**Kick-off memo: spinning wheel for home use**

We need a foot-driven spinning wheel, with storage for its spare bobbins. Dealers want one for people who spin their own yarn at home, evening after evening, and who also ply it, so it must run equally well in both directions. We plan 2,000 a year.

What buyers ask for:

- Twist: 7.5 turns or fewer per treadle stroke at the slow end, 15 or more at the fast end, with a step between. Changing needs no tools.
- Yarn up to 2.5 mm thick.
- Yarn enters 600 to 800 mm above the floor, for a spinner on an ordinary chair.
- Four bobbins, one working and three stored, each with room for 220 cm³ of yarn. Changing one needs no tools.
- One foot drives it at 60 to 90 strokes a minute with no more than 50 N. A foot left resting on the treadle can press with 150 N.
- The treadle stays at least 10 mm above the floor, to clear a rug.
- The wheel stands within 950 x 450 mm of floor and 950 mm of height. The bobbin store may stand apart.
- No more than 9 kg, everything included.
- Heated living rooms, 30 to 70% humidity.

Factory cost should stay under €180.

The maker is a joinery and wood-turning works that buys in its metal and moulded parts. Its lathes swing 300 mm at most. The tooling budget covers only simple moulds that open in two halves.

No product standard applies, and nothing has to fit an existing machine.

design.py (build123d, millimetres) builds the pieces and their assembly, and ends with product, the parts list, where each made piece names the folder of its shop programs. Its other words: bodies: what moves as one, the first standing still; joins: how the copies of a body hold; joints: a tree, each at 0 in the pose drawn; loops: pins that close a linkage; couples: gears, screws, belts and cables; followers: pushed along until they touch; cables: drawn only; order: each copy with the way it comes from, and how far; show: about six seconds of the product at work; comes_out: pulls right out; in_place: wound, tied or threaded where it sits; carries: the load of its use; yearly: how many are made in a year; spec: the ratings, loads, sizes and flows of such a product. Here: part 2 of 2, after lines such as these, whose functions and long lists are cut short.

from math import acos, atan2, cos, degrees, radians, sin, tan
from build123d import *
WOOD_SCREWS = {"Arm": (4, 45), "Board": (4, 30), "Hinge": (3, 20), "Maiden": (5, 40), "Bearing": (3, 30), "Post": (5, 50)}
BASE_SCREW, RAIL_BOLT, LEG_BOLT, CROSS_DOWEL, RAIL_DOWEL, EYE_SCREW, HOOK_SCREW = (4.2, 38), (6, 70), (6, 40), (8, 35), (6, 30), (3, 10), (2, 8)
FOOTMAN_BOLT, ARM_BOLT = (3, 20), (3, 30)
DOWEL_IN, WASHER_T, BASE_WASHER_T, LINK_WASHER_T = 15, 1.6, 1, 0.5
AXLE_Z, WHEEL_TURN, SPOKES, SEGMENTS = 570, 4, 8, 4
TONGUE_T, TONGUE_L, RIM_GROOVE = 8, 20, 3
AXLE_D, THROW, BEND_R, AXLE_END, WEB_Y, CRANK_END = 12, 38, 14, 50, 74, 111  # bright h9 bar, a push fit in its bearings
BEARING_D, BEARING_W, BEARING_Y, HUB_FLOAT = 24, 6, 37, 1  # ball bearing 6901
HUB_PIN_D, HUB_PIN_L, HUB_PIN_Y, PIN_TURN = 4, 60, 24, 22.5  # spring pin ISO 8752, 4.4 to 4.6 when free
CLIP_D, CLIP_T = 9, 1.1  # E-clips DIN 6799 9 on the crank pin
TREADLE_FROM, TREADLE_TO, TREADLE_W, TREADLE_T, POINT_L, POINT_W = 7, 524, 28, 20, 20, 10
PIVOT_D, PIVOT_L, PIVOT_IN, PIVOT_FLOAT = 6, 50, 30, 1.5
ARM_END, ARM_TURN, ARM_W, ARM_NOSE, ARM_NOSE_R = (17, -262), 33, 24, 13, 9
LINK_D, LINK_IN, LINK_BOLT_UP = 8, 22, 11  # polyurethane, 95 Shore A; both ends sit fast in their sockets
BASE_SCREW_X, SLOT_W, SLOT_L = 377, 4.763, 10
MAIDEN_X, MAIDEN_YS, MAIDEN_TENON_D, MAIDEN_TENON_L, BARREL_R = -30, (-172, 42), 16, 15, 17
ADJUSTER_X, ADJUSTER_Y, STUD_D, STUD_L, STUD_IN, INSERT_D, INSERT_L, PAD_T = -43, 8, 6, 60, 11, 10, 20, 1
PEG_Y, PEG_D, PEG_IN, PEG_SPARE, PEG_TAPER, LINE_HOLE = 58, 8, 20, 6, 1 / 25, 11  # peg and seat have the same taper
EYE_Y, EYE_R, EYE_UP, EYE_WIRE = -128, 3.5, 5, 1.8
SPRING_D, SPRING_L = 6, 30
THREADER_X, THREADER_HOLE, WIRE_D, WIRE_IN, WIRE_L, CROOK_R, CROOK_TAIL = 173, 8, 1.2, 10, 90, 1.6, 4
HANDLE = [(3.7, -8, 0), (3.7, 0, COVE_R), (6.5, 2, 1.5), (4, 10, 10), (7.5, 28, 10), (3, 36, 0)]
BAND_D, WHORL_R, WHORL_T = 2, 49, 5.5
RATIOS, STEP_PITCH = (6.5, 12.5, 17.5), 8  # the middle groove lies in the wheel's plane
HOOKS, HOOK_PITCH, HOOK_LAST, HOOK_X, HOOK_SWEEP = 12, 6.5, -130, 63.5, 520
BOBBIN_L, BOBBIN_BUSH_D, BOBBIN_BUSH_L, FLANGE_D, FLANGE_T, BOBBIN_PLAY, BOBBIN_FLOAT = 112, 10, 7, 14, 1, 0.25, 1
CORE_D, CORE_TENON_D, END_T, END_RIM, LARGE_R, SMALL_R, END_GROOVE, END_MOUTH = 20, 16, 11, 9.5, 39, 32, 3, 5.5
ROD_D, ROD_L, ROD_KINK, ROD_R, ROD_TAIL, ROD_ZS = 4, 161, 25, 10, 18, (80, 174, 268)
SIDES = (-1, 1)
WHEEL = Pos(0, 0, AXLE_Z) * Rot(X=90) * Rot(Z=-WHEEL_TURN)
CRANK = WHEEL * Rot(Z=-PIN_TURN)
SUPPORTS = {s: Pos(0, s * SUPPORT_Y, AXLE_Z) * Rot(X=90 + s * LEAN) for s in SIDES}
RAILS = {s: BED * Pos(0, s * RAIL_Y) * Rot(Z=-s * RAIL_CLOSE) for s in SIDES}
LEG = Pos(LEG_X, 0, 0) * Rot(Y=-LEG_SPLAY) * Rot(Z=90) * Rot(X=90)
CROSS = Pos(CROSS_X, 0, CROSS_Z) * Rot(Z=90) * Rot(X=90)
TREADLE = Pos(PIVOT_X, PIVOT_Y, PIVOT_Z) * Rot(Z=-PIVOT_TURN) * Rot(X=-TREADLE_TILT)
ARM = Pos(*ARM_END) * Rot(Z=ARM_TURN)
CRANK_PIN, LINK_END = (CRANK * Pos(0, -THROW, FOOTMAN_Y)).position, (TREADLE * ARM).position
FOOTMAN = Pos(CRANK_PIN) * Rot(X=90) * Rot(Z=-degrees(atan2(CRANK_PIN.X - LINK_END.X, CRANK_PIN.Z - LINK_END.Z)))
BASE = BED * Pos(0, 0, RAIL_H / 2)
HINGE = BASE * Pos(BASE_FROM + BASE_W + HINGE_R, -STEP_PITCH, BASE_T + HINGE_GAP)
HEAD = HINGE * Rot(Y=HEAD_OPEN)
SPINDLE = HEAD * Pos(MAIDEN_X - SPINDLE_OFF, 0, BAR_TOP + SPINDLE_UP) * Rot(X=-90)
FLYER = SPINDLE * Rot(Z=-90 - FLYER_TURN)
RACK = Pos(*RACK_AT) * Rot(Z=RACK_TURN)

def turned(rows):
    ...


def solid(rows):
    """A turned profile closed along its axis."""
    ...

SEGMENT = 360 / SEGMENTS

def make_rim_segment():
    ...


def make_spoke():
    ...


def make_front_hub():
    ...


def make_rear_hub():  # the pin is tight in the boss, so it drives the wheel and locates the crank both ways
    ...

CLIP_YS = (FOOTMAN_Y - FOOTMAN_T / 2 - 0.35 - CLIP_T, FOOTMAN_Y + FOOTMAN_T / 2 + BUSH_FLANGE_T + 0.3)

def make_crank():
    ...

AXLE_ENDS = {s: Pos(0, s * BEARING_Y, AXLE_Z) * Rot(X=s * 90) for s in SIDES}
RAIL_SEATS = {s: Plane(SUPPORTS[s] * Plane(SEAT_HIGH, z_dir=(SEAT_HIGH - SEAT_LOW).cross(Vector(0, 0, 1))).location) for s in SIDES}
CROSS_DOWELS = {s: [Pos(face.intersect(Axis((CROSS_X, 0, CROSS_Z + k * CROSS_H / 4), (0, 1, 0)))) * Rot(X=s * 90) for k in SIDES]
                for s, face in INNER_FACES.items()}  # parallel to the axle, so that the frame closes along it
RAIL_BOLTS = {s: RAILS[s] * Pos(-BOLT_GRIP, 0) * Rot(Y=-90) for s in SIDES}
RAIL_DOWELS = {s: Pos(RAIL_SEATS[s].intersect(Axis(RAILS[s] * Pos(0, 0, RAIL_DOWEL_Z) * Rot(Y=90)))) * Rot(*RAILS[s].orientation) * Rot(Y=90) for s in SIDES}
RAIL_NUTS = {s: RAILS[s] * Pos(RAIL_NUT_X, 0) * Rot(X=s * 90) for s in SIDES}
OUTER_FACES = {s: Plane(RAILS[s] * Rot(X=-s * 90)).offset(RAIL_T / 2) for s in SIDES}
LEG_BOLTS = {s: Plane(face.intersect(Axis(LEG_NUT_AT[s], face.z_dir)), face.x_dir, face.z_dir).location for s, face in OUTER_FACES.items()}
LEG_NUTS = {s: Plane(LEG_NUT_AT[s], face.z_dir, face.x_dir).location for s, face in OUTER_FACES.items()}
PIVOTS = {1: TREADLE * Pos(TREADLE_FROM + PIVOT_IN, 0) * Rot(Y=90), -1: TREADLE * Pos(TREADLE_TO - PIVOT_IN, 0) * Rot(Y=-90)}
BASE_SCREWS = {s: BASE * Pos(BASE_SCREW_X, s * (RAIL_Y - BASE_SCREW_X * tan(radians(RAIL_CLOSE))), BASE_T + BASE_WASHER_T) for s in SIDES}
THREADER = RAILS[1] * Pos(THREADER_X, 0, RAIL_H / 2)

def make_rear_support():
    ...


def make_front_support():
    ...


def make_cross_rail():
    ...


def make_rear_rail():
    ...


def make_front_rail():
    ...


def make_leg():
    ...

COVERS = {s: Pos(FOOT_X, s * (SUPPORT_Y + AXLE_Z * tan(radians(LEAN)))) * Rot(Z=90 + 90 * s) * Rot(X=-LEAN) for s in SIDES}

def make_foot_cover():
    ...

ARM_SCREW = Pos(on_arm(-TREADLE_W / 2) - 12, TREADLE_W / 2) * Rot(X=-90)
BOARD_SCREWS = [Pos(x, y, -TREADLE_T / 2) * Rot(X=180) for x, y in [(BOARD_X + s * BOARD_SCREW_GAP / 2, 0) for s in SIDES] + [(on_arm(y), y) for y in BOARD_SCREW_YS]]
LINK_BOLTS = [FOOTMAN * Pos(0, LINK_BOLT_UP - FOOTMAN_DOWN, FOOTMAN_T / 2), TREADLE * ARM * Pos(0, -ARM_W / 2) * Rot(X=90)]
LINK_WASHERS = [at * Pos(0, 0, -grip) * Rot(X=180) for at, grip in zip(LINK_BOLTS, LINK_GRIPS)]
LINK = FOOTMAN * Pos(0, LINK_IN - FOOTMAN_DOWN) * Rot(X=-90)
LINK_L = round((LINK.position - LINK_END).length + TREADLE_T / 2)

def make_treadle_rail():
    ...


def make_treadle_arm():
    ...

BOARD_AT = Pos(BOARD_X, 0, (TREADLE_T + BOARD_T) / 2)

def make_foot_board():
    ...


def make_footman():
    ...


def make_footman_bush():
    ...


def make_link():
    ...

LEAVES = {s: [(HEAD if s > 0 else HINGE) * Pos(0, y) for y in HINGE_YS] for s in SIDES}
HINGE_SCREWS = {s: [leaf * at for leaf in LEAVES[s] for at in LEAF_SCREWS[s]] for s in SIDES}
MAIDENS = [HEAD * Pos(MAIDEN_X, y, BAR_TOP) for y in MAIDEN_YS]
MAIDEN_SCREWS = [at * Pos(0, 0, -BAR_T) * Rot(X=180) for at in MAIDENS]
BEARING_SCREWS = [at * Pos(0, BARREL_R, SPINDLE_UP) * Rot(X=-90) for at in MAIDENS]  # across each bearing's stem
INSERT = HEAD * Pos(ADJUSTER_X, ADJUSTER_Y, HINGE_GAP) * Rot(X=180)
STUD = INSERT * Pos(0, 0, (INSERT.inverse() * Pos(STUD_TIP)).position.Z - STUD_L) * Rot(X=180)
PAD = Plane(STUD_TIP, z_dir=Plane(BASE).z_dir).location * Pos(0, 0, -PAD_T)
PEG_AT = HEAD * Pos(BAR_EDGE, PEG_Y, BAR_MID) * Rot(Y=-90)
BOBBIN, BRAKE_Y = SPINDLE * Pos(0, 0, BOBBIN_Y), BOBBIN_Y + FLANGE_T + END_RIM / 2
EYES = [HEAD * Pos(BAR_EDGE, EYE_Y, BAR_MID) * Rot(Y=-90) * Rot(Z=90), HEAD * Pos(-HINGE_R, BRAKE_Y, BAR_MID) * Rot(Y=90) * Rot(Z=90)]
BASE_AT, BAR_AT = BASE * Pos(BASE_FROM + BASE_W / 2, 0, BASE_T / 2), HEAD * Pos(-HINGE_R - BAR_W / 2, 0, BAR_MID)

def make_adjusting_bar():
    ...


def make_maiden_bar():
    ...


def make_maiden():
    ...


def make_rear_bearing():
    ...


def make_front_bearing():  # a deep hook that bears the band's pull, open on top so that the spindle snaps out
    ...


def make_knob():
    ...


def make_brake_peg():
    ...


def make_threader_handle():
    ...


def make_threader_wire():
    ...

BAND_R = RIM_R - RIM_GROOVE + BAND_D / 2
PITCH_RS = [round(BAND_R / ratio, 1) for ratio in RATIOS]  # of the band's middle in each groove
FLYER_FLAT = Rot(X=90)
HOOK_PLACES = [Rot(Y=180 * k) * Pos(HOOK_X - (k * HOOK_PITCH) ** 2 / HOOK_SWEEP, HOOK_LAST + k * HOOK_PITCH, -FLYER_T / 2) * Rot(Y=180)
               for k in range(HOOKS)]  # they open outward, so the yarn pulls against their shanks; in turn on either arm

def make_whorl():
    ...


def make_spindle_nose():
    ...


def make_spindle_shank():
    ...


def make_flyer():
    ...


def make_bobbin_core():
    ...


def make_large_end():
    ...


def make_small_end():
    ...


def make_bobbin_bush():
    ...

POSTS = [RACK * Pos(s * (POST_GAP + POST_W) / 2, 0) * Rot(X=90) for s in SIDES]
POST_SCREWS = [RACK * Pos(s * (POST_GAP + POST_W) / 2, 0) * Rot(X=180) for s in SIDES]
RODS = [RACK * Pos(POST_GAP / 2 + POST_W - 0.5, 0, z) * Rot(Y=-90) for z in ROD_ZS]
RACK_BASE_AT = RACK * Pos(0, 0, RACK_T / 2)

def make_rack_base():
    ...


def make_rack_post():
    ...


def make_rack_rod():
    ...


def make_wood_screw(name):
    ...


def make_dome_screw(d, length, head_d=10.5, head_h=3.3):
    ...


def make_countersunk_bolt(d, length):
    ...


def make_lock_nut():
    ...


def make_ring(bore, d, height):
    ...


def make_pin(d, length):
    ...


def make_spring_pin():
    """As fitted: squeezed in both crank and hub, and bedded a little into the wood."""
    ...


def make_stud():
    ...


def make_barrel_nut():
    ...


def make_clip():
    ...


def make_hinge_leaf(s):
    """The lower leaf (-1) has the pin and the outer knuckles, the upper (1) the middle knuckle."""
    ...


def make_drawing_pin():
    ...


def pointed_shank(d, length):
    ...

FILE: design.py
def make_screw_eye():
    with BuildPart() as part:
        add(turned(solid([*pointed_shank(*EYE_SCREW), (EYE_WIRE / 2 - 0.1, EYE_UP - EYE_R, 0)])))
        with Locations((0, 0, EYE_UP)):
            Torus(EYE_R, EYE_WIRE / 2, rotation=(90, 0, 0))
    return part.part

def make_yarn_hook():
    with BuildPart() as part:
        with BuildLine(Plane.XZ):
            shank = Line((0, 0), (0, 6))
            JernArc(shank @ 1, shank % 1, 2.5, 200)
        with BuildSketch():
            Circle(0.8)
        sweep()
        add(turned(solid(pointed_shank(*HOOK_SCREW))))
    return part.part


def make_brake_spring():
    """Its coils, with a loop at each end; the origin is in the lower loop."""
    with BuildPart() as part:
        with Locations((0, 0, 1)):
            add(make_ring(SPRING_D - 1, SPRING_D, SPRING_L - 2))
        with Locations((0, 0, 0), (0, 0, SPRING_L)):
            Torus(SPRING_D / 2 - 0.3, 0.25, rotation=(90, 0, 0))
    return part.part


def make_drive_band():
    rim, whorl, r = Vector(0, 0, TONGUE_T / 2 - BAND_D), (Rot(X=-90) * Pos(SPINDLE.position - WHEEL.position)).position, PITCH_RS[0]
    span = Vector(whorl.X, whorl.Y)
    wrap, ahead = degrees(acos((BAND_R - r) / span.length)), span.normalized()
    up, down = ahead.rotate(Axis.Z, wrap), ahead.rotate(Axis.Z, -wrap)
    with BuildPart() as part:
        with BuildLine():
            on_rim = ThreePointArc(rim + up * BAND_R, rim - ahead * BAND_R, rim + down * BAND_R)
            on_whorl = ThreePointArc(whorl + down * r, whorl + ahead * r, whorl + up * r)
            for leaves, meets in ((on_rim, on_whorl), (on_whorl, on_rim)):
                Spline(leaves @ 1, meets @ 0, tangents=(leaves % 1, meets % 0))
        with BuildSketch(Plane(on_rim @ 0, z_dir=on_rim % 0)):
            Circle(BAND_D / 2)
        sweep()
    return part.part


def on_groove(angle):
    """A point of the brake line in the bobbin's groove, and the line's way there."""
    at = SPINDLE * Pos(0, 0, BRAKE_Y) * Rot(Z=-angle) * Pos(LARGE_R - END_GROOVE + 0.4, 0)
    return at.position, Plane(at).y_dir * -1


BRAKE_FROM = (EYES[1] * Pos(0, 0, EYE_UP + EYE_R)).position
BRAKE_WAY = (on_groove(15)[0] - BRAKE_FROM).normalized()
SPRING = Plane(BRAKE_FROM + BRAKE_WAY * (SPRING_D / 2 - 0.6 - EYE_WIRE / 2), BRAKE_WAY.cross(Vector(0, -1, 0)), BRAKE_WAY).location
BOBBINS = [BOBBIN] + [RACK * Pos(0, 0, z) * Rot(Y=s * 90) * Pos(0, 0, -BOBBIN_L / 2) for z, s in zip(ROD_ZS, (1, -1, 1))]
LARGE, SMALL = Pos(0, 0, FLANGE_T), Pos(0, 0, BOBBIN_L - FLANGE_T) * Rot(X=180)

if __name__ == "__main__":
    segment, spoke, cover, maiden, rod = make_rim_segment(), make_spoke(), make_foot_cover(), make_maiden(), make_rack_rod()
    core, large, small, bush = make_bobbin_core(), make_large_end(), make_small_end(), make_bobbin_bush()
    nut, hook, eye = make_barrel_nut(), make_yarn_hook(), make_screw_eye()
    assembly = Compound(children=[
        SUPPORTS[-1] * make_rear_support(),  # Rear support-1
        SUPPORTS[1] * make_front_support(),  # Front support-1
        CROSS * make_cross_rail(),  # Cross rail-1
        *[at * Pos(0, 0, -DOWEL_IN) * make_pin(*CROSS_DOWEL) for s in SIDES for at in CROSS_DOWELS[s]],  # Cross dowel
        RAILS[-1] * make_rear_rail(),  # Rear rail-1
        RAILS[1] * make_front_rail(),  # Front rail-1
        *[RAIL_DOWELS[s] * Pos(0, 0, -DOWEL_IN) * make_pin(*RAIL_DOWEL) for s in SIDES],  # Rail dowel
        *[RAIL_BOLTS[s] * make_ring(6.4, 12, WASHER_T) for s in SIDES],  # Rail washer
        *[RAIL_BOLTS[s] * Pos(0, 0, WASHER_T) * make_dome_screw(*RAIL_BOLT) for s in SIDES],  # Rail bolt
        LEG * make_leg(),  # Leg-1
        *[LEG_BOLTS[s] * make_ring(6.4, 18, WASHER_T) for s in SIDES],  # Leg washer
        *[LEG_BOLTS[s] * Pos(0, 0, WASHER_T) * make_dome_screw(*LEG_BOLT) for s in SIDES],  # Leg bolt
        *[at * nut for at in (*RAIL_NUTS.values(), *LEG_NUTS.values())],  # Barrel nut
        *[COVERS[s] * cover for s in SIDES],  # Foot cover
        *[AXLE_ENDS[s] * Pos(0, 0, -BEARING_W) * make_ring(15.9, BEARING_D, BEARING_W) for s in SIDES],  # Outer ring
        *[AXLE_ENDS[s] * Pos(0, 0, -BEARING_W) * make_ring(AXLE_D, 15.8, BEARING_W) for s in SIDES],  # Inner ring
        *[WHEEL * Rot(Z=k * SEGMENT - 180 / SPOKES) * segment for k in range(SEGMENTS)],  # Rim segment
        *[WHEEL * Rot(Z=k * 360 / SPOKES) * Rot(Y=90) * spoke for k in range(SPOKES)],  # Spoke
        WHEEL * make_rear_hub(),  # Rear hub-1
        WHEEL * Rot(X=180) * make_front_hub(),  # Front hub-1
        CRANK * make_crank(),  # Crank-1
        CRANK * Pos(0, 0, HUB_PIN_Y) * Rot(Y=90) * make_spring_pin(),  # Hub pin-1
        *[CRANK * Pos(0, -THROW, y) * make_clip() for y in CLIP_YS],  # Clip
        TREADLE * make_treadle_rail(),  # Treadle rail-1

        *[PIVOTS[s] * Rot(X=180) * make_pin(PIVOT_D, PIVOT_L) for s in SIDES],  # Pivot pin
        TREADLE * ARM * make_treadle_arm(),  # Treadle arm-1
        TREADLE * ARM_SCREW * make_wood_screw("Arm"),  # Arm screw-1
        TREADLE * BOARD_AT * make_foot_board(),  # Foot board-1
        *[TREADLE * at * make_wood_screw("Board") for at in BOARD_SCREWS],  # Board screw
        FOOTMAN * make_footman(),  # Footman-1
        FOOTMAN * make_footman_bush(),  # Footman bush-1
        LINK * make_link(),  # Link-1
        LINK_BOLTS[0] * make_countersunk_bolt(*FOOTMAN_BOLT),  # Footman bolt-1
        LINK_BOLTS[1] * make_countersunk_bolt(*ARM_BOLT),  # Arm bolt-1
        *[at * make_ring(3.2, 7, LINK_WASHER_T) for at in LINK_WASHERS],  # Link washer
        *[at * Pos(0, 0, LINK_WASHER_T) * make_lock_nut() for at in LINK_WASHERS],  # Lock nut
        BASE_AT * make_adjusting_bar(),  # Adjusting bar-1
        *[BASE_SCREWS[s] * Pos(0, 0, -BASE_WASHER_T) * make_ring(4.3, 12, BASE_WASHER_T) for s in SIDES],  # Base washer
        *[BASE_SCREWS[s] * make_dome_screw(*BASE_SCREW, 8, 3.4) for s in SIDES],  # Base screw
        PAD * make_drawing_pin(),  # Drawing pin-1
        *[at * make_hinge_leaf(-1) for at in LEAVES[-1]],  # Lower leaf
        *[at * make_hinge_leaf(1) for at in LEAVES[1]],  # Upper leaf
        *[at * make_wood_screw("Hinge") for s in SIDES for at in HINGE_SCREWS[s]],  # Hinge screw
        BAR_AT * make_maiden_bar(),  # Maiden bar-1
        *[at * maiden for at in MAIDENS],  # Maiden
        *[at * make_wood_screw("Maiden") for at in MAIDEN_SCREWS],  # Maiden screw
        SPINDLE * Pos(0, 0, MAIDEN_YS[0]) * make_rear_bearing(),  # Rear bearing-1
        SPINDLE * Pos(0, 0, MAIDEN_YS[1]) * make_front_bearing(),  # Front bearing-1
        *[at * make_wood_screw("Bearing") for at in BEARING_SCREWS],  # Bearing screw
        INSERT * Pos(0, 0, -INSERT_L) * make_ring(STUD_D, INSERT_D, INSERT_L),  # Insert-1
        STUD * make_stud(),  # Stud-1
        STUD * Pos(0, 0, -STUD_IN) * make_knob(),  # Knob-1
        PEG_AT * make_brake_peg(),  # Brake peg-1
        *[at * eye for at in EYES],  # Screw eye
        SPRING * make_brake_spring(),  # Brake spring-1
        THREADER * make_threader_handle(),  # Threader handle-1
        THREADER * Pos(0, 0, HANDLE[0][1] + WIRE_IN) * make_threader_wire(),  # Threader wire-1
        FLYER * make_spindle_nose(),  # Spindle nose-1
        FLYER * make_spindle_shank(),  # Spindle shank-1
        FLYER * make_whorl(),  # Whorl-1
        FLYER * FLYER_FLAT * make_flyer(),  # Flyer-1
        *[FLYER * FLYER_FLAT * at * hook for at in HOOK_PLACES],  # Yarn hook
        Pos(0, 0, AXLE_Z) * Rot(X=90) * make_drive_band(),  # Drive band-1
        *[at * LARGE * core for at in BOBBINS[:3]],  # Bobbin core
        *[at * LARGE * large for at in BOBBINS[:3]],  # Large end
        *[at * SMALL * small for at in BOBBINS[:3]],  # Small end
        BOBBINS[3] * LARGE * core,  # Dark core-1
        BOBBINS[3] * LARGE * large,  # Dark large end-1
        BOBBINS[3] * SMALL * small,  # Dark small end-1
        *[at * end * bush for at in BOBBINS for end in (LARGE, SMALL)],  # Bobbin bush
        RACK_BASE_AT * make_rack_base(),  # Rack base-1
        *[at * make_rack_post() for at in POSTS],  # Rack post
        *[at * make_wood_screw("Post") for at in POST_SCREWS],  # Post screw
        *[at * rod for at in RODS],  # Rack rod
    ])


def made(name, material="beech", finish="#cf9a4e beech"):  # under amber lacquer
    return {"folder": name.lower().replace(" ", "_"), "material": material, "finish": finish}


def copies(name, first, last=None):
    return [f"{name}-{k}" for k in range(first, (last or first) + 1)]


def one(*names):
    return [f"{name}-1" for name in names]


def way(place, sign=1):
    return Plane(place).z_dir * sign


def put(names, direction=None, travel=60):
    step = {"put": [names] if isinstance(names, str) else names}
    return step | {"from": direction, "travel": travel} if direction is not None else step


def hinge(name, on, place, **more):
    return {"name": name, "type": "hinge", "on": on, "moves": name, "at": place.position, "axis": way(place), **more}


def thread(d, pitch, start, end, male=True):
    return {"male": male, "d": d, "pitch": pitch, "from": start, "to": end}


WOODEN = ["Rear support", "Front support", "Cross rail", "Rear rail", "Front rail", "Leg", "Rim segment", "Spoke", "Rear hub", "Front hub",
          "Treadle rail", "Treadle arm", "Foot board", "Footman", "Adjusting bar", "Maiden bar", "Maiden", "Knob", "Brake peg", "Whorl",
          "Bobbin core", "Large end", "Small end", "Rack base", "Rack post", "Threader handle"]
STANDARD = {"Rail washer": "ISO7089 M6", "Rail bolt": "ISO7380 M%dx%d" % RAIL_BOLT, "Leg bolt": "ISO7380 M%dx%d" % LEG_BOLT,
            "Outer ring": "BEARING 6901", "Inner ring": "BEARING 6901", "Clip": f"DIN6799 {CLIP_D}", "Pivot pin": f"ISO2338 {PIVOT_D}x{PIVOT_L}",
            "Footman bolt": "ISO10642 M%dx%d" % FOOTMAN_BOLT, "Arm bolt": "ISO10642 M%dx%d" % ARM_BOLT, "Link washer": "ISO7089 M3",
            "Lock nut": "ISO10511 M3", "Base screw": "TAPPING %gx%d" % BASE_SCREW, "Stud": f"ROD M{STUD_D}x{STUD_L}",
            **{f"{name} screw": "WOOD %dx%d" % size for name, size in WOOD_SCREWS.items()}}
STEEL = {"material": "steel", "finish": "zinc steel"}
BOBBIN_PIECES = [[f"{name}-{k}" for name in ("Bobbin core", "Large end", "Small end")] + copies("Bobbin bush", 2 * k - 1, 2 * k) for k in (1, 2, 3)]
BOBBIN_PIECES.append(one("Dark core", "Dark large end", "Dark small end") + copies("Bobbin bush", 7, 8))
RACK_BOBBINS = ["low bobbin", "middle bobbin", "top bobbin"]
UP, Y_WAY, HEAD_UP, HEAD_OUT = Vector(0, 0, 1), Vector(0, 1, 0), way(HEAD), Plane(HEAD).x_dir
SPOKE_WAYS = [Plane(WHEEL * Rot(Z=k * 360 / SPOKES)).x_dir for k in range(SPOKES)]
LINK_BEND = LINK * Pos(0, 0, -(LINK_IN + LINK_L - TREADLE_T) / 2)


def swing_in(rail, s):
    """A rail is hooked on its dowel with its far end held outward, then swung in over the leg."""
    seat = RAIL_SEATS[s]
    heel = seat.intersect(OUTER_FACES[s])
    return {"put": [rail], "turn": {"at": heel.position, "axis": heel.direction * (s if heel.direction.Z > 0 else -s), "angle": 1.1},
            "path": [way(RAIL_DOWELS[s]) * 20, Y_WAY * s * 60]}


product = {
    "name": "Saxony spinning wheel with bobbin rack",
    "yearly": 2000,
    "pieces": {
        **{name: made(name) for name in WOODEN},
        **{"Dark " + name: made(like) | {"finish": "#4a1f1c beech"}  # stained before its lacquer
           for name, like in [("core", "Bobbin core"), ("large end", "Large end"), ("small end", "Small end")]},
        "Flyer": made("Flyer", "plywood"),  # beech ply, so that neither arms nor bridge are short grain
        "Crank": made("Crank", "mild steel S235", "blackened steel"),
        "Spindle nose": made("Spindle nose", "free-cutting steel 11SMnPb30", "nickel"),
        "Spindle shank": made("Spindle shank", "stainless steel 303", "stainless steel"),
        "Threader wire": made("Threader wire", "stainless steel 304", "stainless steel"),
        "Rack rod": made("Rack rod", "mild steel S235", "zinc steel"),
        **{name: made(name, "PA6", "black plastic") for name in ("Rear bearing", "Front bearing", "Bobbin bush")},  # graphite-filled
        "Footman bush": made("Footman bush", "acetal (POM)", "black plastic"),
        "Foot cover": made("Foot cover", "rubber NR", "#7a4426 rubber"),  # held by its own stretch
        "Link": made("Link", "TPU", "#b59a55 plastic"),
        **{name: {"bought": size} for name, size in STANDARD.items()},
        "Cross dowel": {"bought": "beech dowel %d x %d" % CROSS_DOWEL, "material": "beech", "finish": "beech"},
        "Rail dowel": {"bought": "beech dowel %d x %d" % RAIL_DOWEL, "material": "beech", "finish": "beech"},
        "Leg washer": {"bought": "large washer ISO 7093 M6", **STEEL},
        "Base washer": {"bought": "large washer ISO 7093 M4", **STEEL},
        "Barrel nut": {"bought": "barrel nut M6, 10 x 12", **STEEL, "threads": [thread(6, 1, [-5, 0, 0], [5, 0, 0], False)]},
        "Hub pin": {"bought": "spring pin ISO 8752 4 x 60", "material": "spring steel", "finish": "blackened steel"},
        "Drawing pin": {"bought": "drawing pin (flat-headed nail) 11 x 8", "material": "steel", "finish": "brass"},
        **{name: {"bought": "butt hinge 50 x 40", **STEEL} for name in ("Lower leaf", "Upper leaf")},
        "Insert": {"bought": "screw-in insert for wood M6 x 20", **STEEL,
                   "threads": [thread(INSERT_D, -2.5, [0, 0, INSERT_L], [0, 0, 0]), thread(6, 1, [0, 0, 0], [0, 0, INSERT_L], False)]},
        "Screw eye": {"bought": "screw eye 3 x 10", **STEEL, "threads": [thread(EYE_SCREW[0], -1.3, [0, 0, 0], [0, 0, -EYE_SCREW[1]])]},
        "Yarn hook": {"bought": "screw hook 2 x 8", **STEEL, "threads": [thread(HOOK_SCREW[0], -0.9, [0, 0, 0], [0, 0, -HOOK_SCREW[1]])]},
        "Brake spring": {"bought": "extension spring 0.5 x 6, free length 30, fitted 36", "material": "spring steel", "finish": "zinc steel"},
        "Drive band": {"bought": "cotton cord 2 mm, tied into a loop", "material": "cord", "finish": "#d8c48e fabric"},
    },
    "bodies": {
        "frame": [],  # takes in the rack, which stands free beside the wheel
        "wheel": copies("Rim segment", 1, SEGMENTS) + copies("Spoke", 1, SPOKES) + copies("Inner ring", 1, 2) + copies("Clip", 1, 2)
        + one("Rear hub", "Front hub", "Crank", "Hub pin"),
        "footman": one("Footman", "Footman bush", "Footman bolt", "Link washer", "Lock nut"),
        "link": one("Link"),
        "treadle": one("Treadle rail", "Treadle arm", "Arm screw", "Foot board", "Arm bolt") + ["Link washer-2", "Lock nut-2"]
        + copies("Board screw", 1, 4) + copies("Pivot pin", 1, 2),
        "base": one("Adjusting bar", "Drawing pin") + copies("Lower leaf", 1, 2) + copies("Hinge screw", 1, 4),
        "head": one("Maiden bar", "Rear bearing", "Front bearing", "Insert", "Brake spring") + copies("Upper leaf", 1, 2) + copies("Hinge screw", 5, 8)
        + copies("Maiden", 1, 2) + copies("Maiden screw", 1, 2) + copies("Bearing screw", 1, 2) + copies("Screw eye", 1, 2),
        "adjuster": one("Stud", "Knob"),
        "peg": one("Brake peg"),
        "threader": one("Threader handle", "Threader wire"),
        "flyer": one("Spindle nose", "Spindle shank", "Whorl", "Flyer") + copies("Yarn hook", 1, HOOKS),
        **dict(zip(["bobbin"] + RACK_BOBBINS, BOBBIN_PIECES)),
        **{f"rod {k}": copies("Rack rod", k) for k in (1, 2, 3)},
    },
    "joins": [
        *[[dowel, piece, "glue"] for k, support in enumerate(one("Rear support", "Front support"))
          for dowel in copies("Cross dowel", 2 * k + 1, 2 * k + 2) for piece in (support, "Cross rail-1")],
        *[join for k, support in enumerate(one("Rear support", "Front support"), 1) for join in (
            [f"Rail dowel-{k}", support, "glue"], [f"Outer ring-{k}", support, "glue"], [f"Pivot pin-{k}", "Treadle rail-1", "glue"])],
        *[[f"Rim segment-{k + 1}", f"Rim segment-{(k + 1) % SEGMENTS + 1}", "glue"] for k in range(SEGMENTS)],
        *[[f"Spoke-{k + 1}", piece, "glue"] for k in range(SPOKES) for piece in (f"Rim segment-{(k - 1) // 2 % SEGMENTS + 1}", "Rear hub-1", "Front hub-1")],
        ["Rear hub-1", "Front hub-1", "glue"], ["Hub pin-1", "Crank-1", "press"], ["Hub pin-1", "Rear hub-1", "press"],
        ["Treadle arm-1", "Treadle rail-1", "glue"], ["Footman bush-1", "Footman-1", "press"],
        ["Maiden-1", "Maiden bar-1", "glue"], ["Maiden-2", "Maiden bar-1", "glue"],
        ["Rear bearing-1", "Maiden-1", "press"], ["Front bearing-1", "Maiden-2", "press"], ["Stud-1", "Knob-1", "glue"],
        ["Drawing pin-1", "Adjusting bar-1", "press"], ["Brake spring-1", "Screw eye-2", "linked"],
        ["Spindle shank-1", "Spindle nose-1", "press"], ["Flyer-1", "Whorl-1", "glue"], ["Threader wire-1", "Threader handle-1", "glue"],
        ["Whorl-1", "Spindle nose-1", "press"], ["Flyer-1", "Spindle nose-1", "press"],  # on knurls, drawn smooth
        *[[piece, core, join] for core, *rest in BOBBIN_PIECES for piece, join in zip(rest, ("glue", "glue", "press", "press"))],
    ],
    "joints": [
        hinge("wheel", "frame", WHEEL),
        # Treadle, link and footman do not turn round: the crank swings them through 17, 11 and 18 degrees
        hinge("treadle", "frame", TREADLE * Rot(Y=-90)),
        # The link bends both ways along its free length, and nothing turns on its bolts
        hinge("link", "treadle", LINK_BOLTS[1] * Pos(0, TREADLE_T / 2, -ARM_W / 2), flexes="Link-1"),
        hinge("footman", "link", LINK_BEND * Rot(Y=90), flexes="Link-1"),
        # Set once, before its two screws are tightened
        hinge("base", "frame", BASE_AT * Rot(X=-90), type="slide", range=[-SLOT_L / 2, SLOT_L / 2], holds_by=["Base washer-1", "Adjusting bar-1"]),
        # The adjuster's span; with the band off the head swings right over, which uncovers the base screws
        hinge("head", "base", HEAD * Rot(X=-90), range=[-13.5, 14]),
        {"name": "adjuster", "type": "screw", "on": "head", "moves": "adjuster", "at": INSERT.position, "axis": way(INSERT), "pitch": 1,
         "range": [-35 * 360, 11.4 * 360], "comes_out": True},
        # Its taper is pushed in until it grips, up to PEG_SPARE deeper than drawn
        hinge("peg", "head", PEG_AT, type="turn-slide", range=[0, PEG_IN + 2], comes_out=True, holds_by=["Brake peg-1", "Maiden bar-1"]),
        hinge("threader", "frame", THREADER, type="slide", range=[0, WIRE_L + WIRE_IN], loose=True),
        # For a bobbin change the nose snaps up out of the front bearing, and the spindle is drawn forward and lifted
        hinge("flyer", "head", SPINDLE),
        hinge("bobbin", "flyer", BOBBIN * Pos(0, 0, BOBBIN_L / 2)),  # dragged by the yarn and held back by the brake line
        # Racked bobbins hang loose on their rods, and come off when these are drawn out
        *[hinge(name, "frame", at * Pos(0, 0, BOBBIN_L / 2)) for name, at in zip(RACK_BOBBINS, BOBBINS[1:])],
        *[{"name": f"rod {k}", "type": "turn-slide", "on": "frame", "moves": f"rod {k}", "at": at.position, "axis": way(at), "range": [0, ROD_L], "comes_out": True}
          for k, at in enumerate(RODS, 1)],
    ],
    "loops": [{"between": ["footman", "wheel"], "at": CRANK_PIN, "type": "ball"}],  # a waisted bush on the crank pin
    # The band is moved from groove to groove by hand, and the adjuster takes up its slack; the outer two run a degree askew
    "couples": [{"follows": "flyer", "drive": "wheel", "between": ["Whorl-1", "Rim segment-1"], "belt": "Drive band-1"}],
    "followers": [{"joint": "head", "between": ["Stud-1", "Drawing pin-1"], "toward": -1}],
    # The brake line: from the spring, over the bobbin and through the eye to the peg
    "cables": [{"d": 0.8, "finish": "#d8d2c0 plastic", "through": [
        ["head", (SPRING * Pos(0, 0, SPRING_L + SPRING_D / 2)).position, BRAKE_WAY], *[["head", *on_groove(angle)] for angle in (15, 60, 105, 150, 195)],
        ["head", (EYES[0] * Pos(0, 1, EYE_UP)).position, -HEAD_UP], ["head", (EYES[0] * Pos(8, -3, EYE_UP)).position, Y_WAY],
        ["peg", (PEG_AT * Pos(0, -PEG_D / 2, LINE_HOLE)).position, Y_WAY]]}],
    "order": [
        put("Front support-1"),
        put(["Outer ring-2", "Inner ring-2"], -Y_WAY, 20),
        put(copies("Cross dowel", 3, 4), -Y_WAY), put("Cross rail-1", -Y_WAY), put(copies("Cross dowel", 1, 2), -Y_WAY),
        {"group": "rear support", "steps": [put("Rear support-1"), put(["Outer ring-1", "Inner ring-1"], Y_WAY, 20)]},
        {"group": "wheel", "steps": [
            put("Rim segment-1"), *[put(f"Rim segment-{k + 1}", Plane(WHEEL * Rot(Z=k * SEGMENT - 180 / SPOKES)).y_dir) for k in range(1, SEGMENTS)],
            *[{"put": [f"Spoke-{k}"], "path": [out * -22, Y_WAY * 40]} for k, out in enumerate(SPOKE_WAYS, 1)],
            put("Front hub-1", Y_WAY), put("Rear hub-1", -Y_WAY)]},
        {"group": "axle", "steps": [  # pinned on the bench, with the hub's boss in a V-block, so that no bearing takes the press's force
            put("Crank-1"), put("@rear support", Y_WAY, 130), put("@wheel", Y_WAY, 100), put("Hub pin-1", Plane(CRANK).x_dir * -1, 70)]},
        put("@axle", -Y_WAY),  # into the front bearing and on to the dowels while their glue is wet: the crank lines the supports up
        *[step for k, s in enumerate(SIDES, 1) for step in (put(f"Foot cover-{k}", way(COVERS[s], -1), 30), put(f"Rail dowel-{k}", way(RAIL_DOWELS[s])))],
        {"group": "treadle", "steps": [
            put("Treadle rail-1"), *[put(f"Pivot pin-{k}", way(PIVOTS[s], -1)) for k, s in enumerate(SIDES, 1)],
            put("Treadle arm-1", way(TREADLE * ARM_SCREW, -1)), put("Arm screw-1", way(TREADLE * ARM_SCREW)),
            put("Foot board-1", way(TREADLE)), put(copies("Board screw", 1, 4), way(TREADLE, -1))]},
        {"group": "leg", "steps": [put("Leg-1"), *[put(f"Barrel nut-{k}", way(LEG_NUTS[s]), 30) for k, s in zip((3, 4), SIDES)]]},
        put("@treadle", way(PIVOTS[1]), 25), put("@leg", way(PIVOTS[1]), 25),  # the leg traps the treadle, dry on both pins

        *[step for k, s, rail in ((1, -1, "Rear rail-1"), (2, 1, "Front rail-1")) for step in (
            swing_in(rail, s), put(f"Barrel nut-{k}", way(RAIL_NUTS[s]), 20), put(f"Rail washer-{k}", way(RAIL_BOLTS[s])),
            put(f"Rail bolt-{k}", way(RAIL_BOLTS[s]), 80), put(f"Leg washer-{k}", way(LEG_BOLTS[s])), put(f"Leg bolt-{k}", way(LEG_BOLTS[s])))],
        {"group": "footman", "steps": [put("Footman-1"), put("Footman bush-1", -Y_WAY)]},
        put("Clip-1", Plane(CRANK).x_dir * -1, 20), put("@footman", -Y_WAY, 25), put("Clip-2", Plane(CRANK).x_dir * -1, 20),
        put("Link-1", way(LINK, -1), 70), put("Footman bolt-1", way(LINK_BOLTS[0])), put("Arm bolt-1", way(LINK_BOLTS[1])),
        *[put(f"{name}-{k}", way(at), 15) for k, at in enumerate(LINK_WASHERS, 1) for name in ("Link washer", "Lock nut")],
        put("Adjusting bar-1", way(BASE)), put(copies("Base washer", 1, 2), way(BASE)), put(copies("Base screw", 1, 2), way(BASE)), put("Drawing pin-1", way(BASE)),
        *[{"group": f"bobbin {k}", "steps": [put(core), *[put(piece, way(at, s)) for piece, s in zip(rest, SIDES * 2)]]}
          for k, (at, (core, *rest)) in enumerate(zip(BOBBINS, BOBBIN_PIECES))],
        *[{"group": f"maiden {k}", "steps": [put(f"Maiden-{k}"), put(bearing, -HEAD_OUT), put(f"Bearing screw-{k}", Y_WAY)]}
          for k, bearing in enumerate(one("Rear bearing", "Front bearing"), 1)],
        {"group": "spindle", "steps": [  # the maidens are glued into their bar with the spindle in place, which lines them up
            put("Spindle nose-1"), put("Spindle shank-1", -Y_WAY), put("Whorl-1", Y_WAY, 70), put("Flyer-1", -Y_WAY, 180),
            *[put(copies("Yarn hook", 1, HOOKS)[k::2], way(FLYER * FLYER_FLAT * HOOK_PLACES[k]), 20) for k in (0, 1)],
            put("@bobbin 0", -Y_WAY, 140), put("@maiden 1", -Y_WAY), put("@maiden 2", Y_WAY)]},
        {"group": "head", "steps": [
            put("Maiden bar-1"), put("Insert-1", -HEAD_UP), put("Screw eye-1", -HEAD_OUT), put("Screw eye-2", HEAD_OUT), put("Brake peg-1", -HEAD_OUT),
            put("Stud-1", HEAD_UP), put("Knob-1", HEAD_UP), put("@spindle", HEAD_UP), put(copies("Maiden screw", 1, 2), -HEAD_UP),
            *[put([f"Upper leaf-{k}", f"Lower leaf-{k}"], HEAD_OUT) for k in (1, 2)], put(copies("Hinge screw", 5, 8), HEAD_OUT)]},
        put("@head", Plane(HINGE * Rot(Y=-10)).x_dir, 100), put(copies("Hinge screw", 1, 4), Plane(HINGE).x_dir),
        {"put": ["Brake spring-1"], "in_place": "opened"}, {"put": ["Drive band-1"], "in_place": "tied"},
        {"group": "threader", "steps": [put("Threader handle-1"), put("Threader wire-1", way(THREADER, -1))]}, put("@threader", way(THREADER), 110),
        put("Rack base-1", UP), put(copies("Rack post", 1, 2), UP), put(copies("Post screw", 1, 2), -UP),
        *[step for k, at in enumerate(RODS, 1) for step in (put(f"@bobbin {k}", Plane(RACK).y_dir * -1, 80), put(f"Rack rod-{k}", way(at), 180))],
    ],
    "show": [{"move": {"adjuster": -360}, "seconds": 0.7}, {"move": {"adjuster": 0, "peg.turn": 90}, "seconds": 0.7},
             {"move": {"wheel": 720, "bobbin": 720}, "seconds": 4.6, "steady": True}],
    "carries": [{"on": ["Foot board-1"], "newtons": 150}],
    # The foot turns the wheel through the treadle
    "spec": {"grams": 7900, "work": [{"drive": "wheel", "by": "foot", "out": "flyer", "travel": 360 * RATIOS[0], "newtons": 40}]},
}
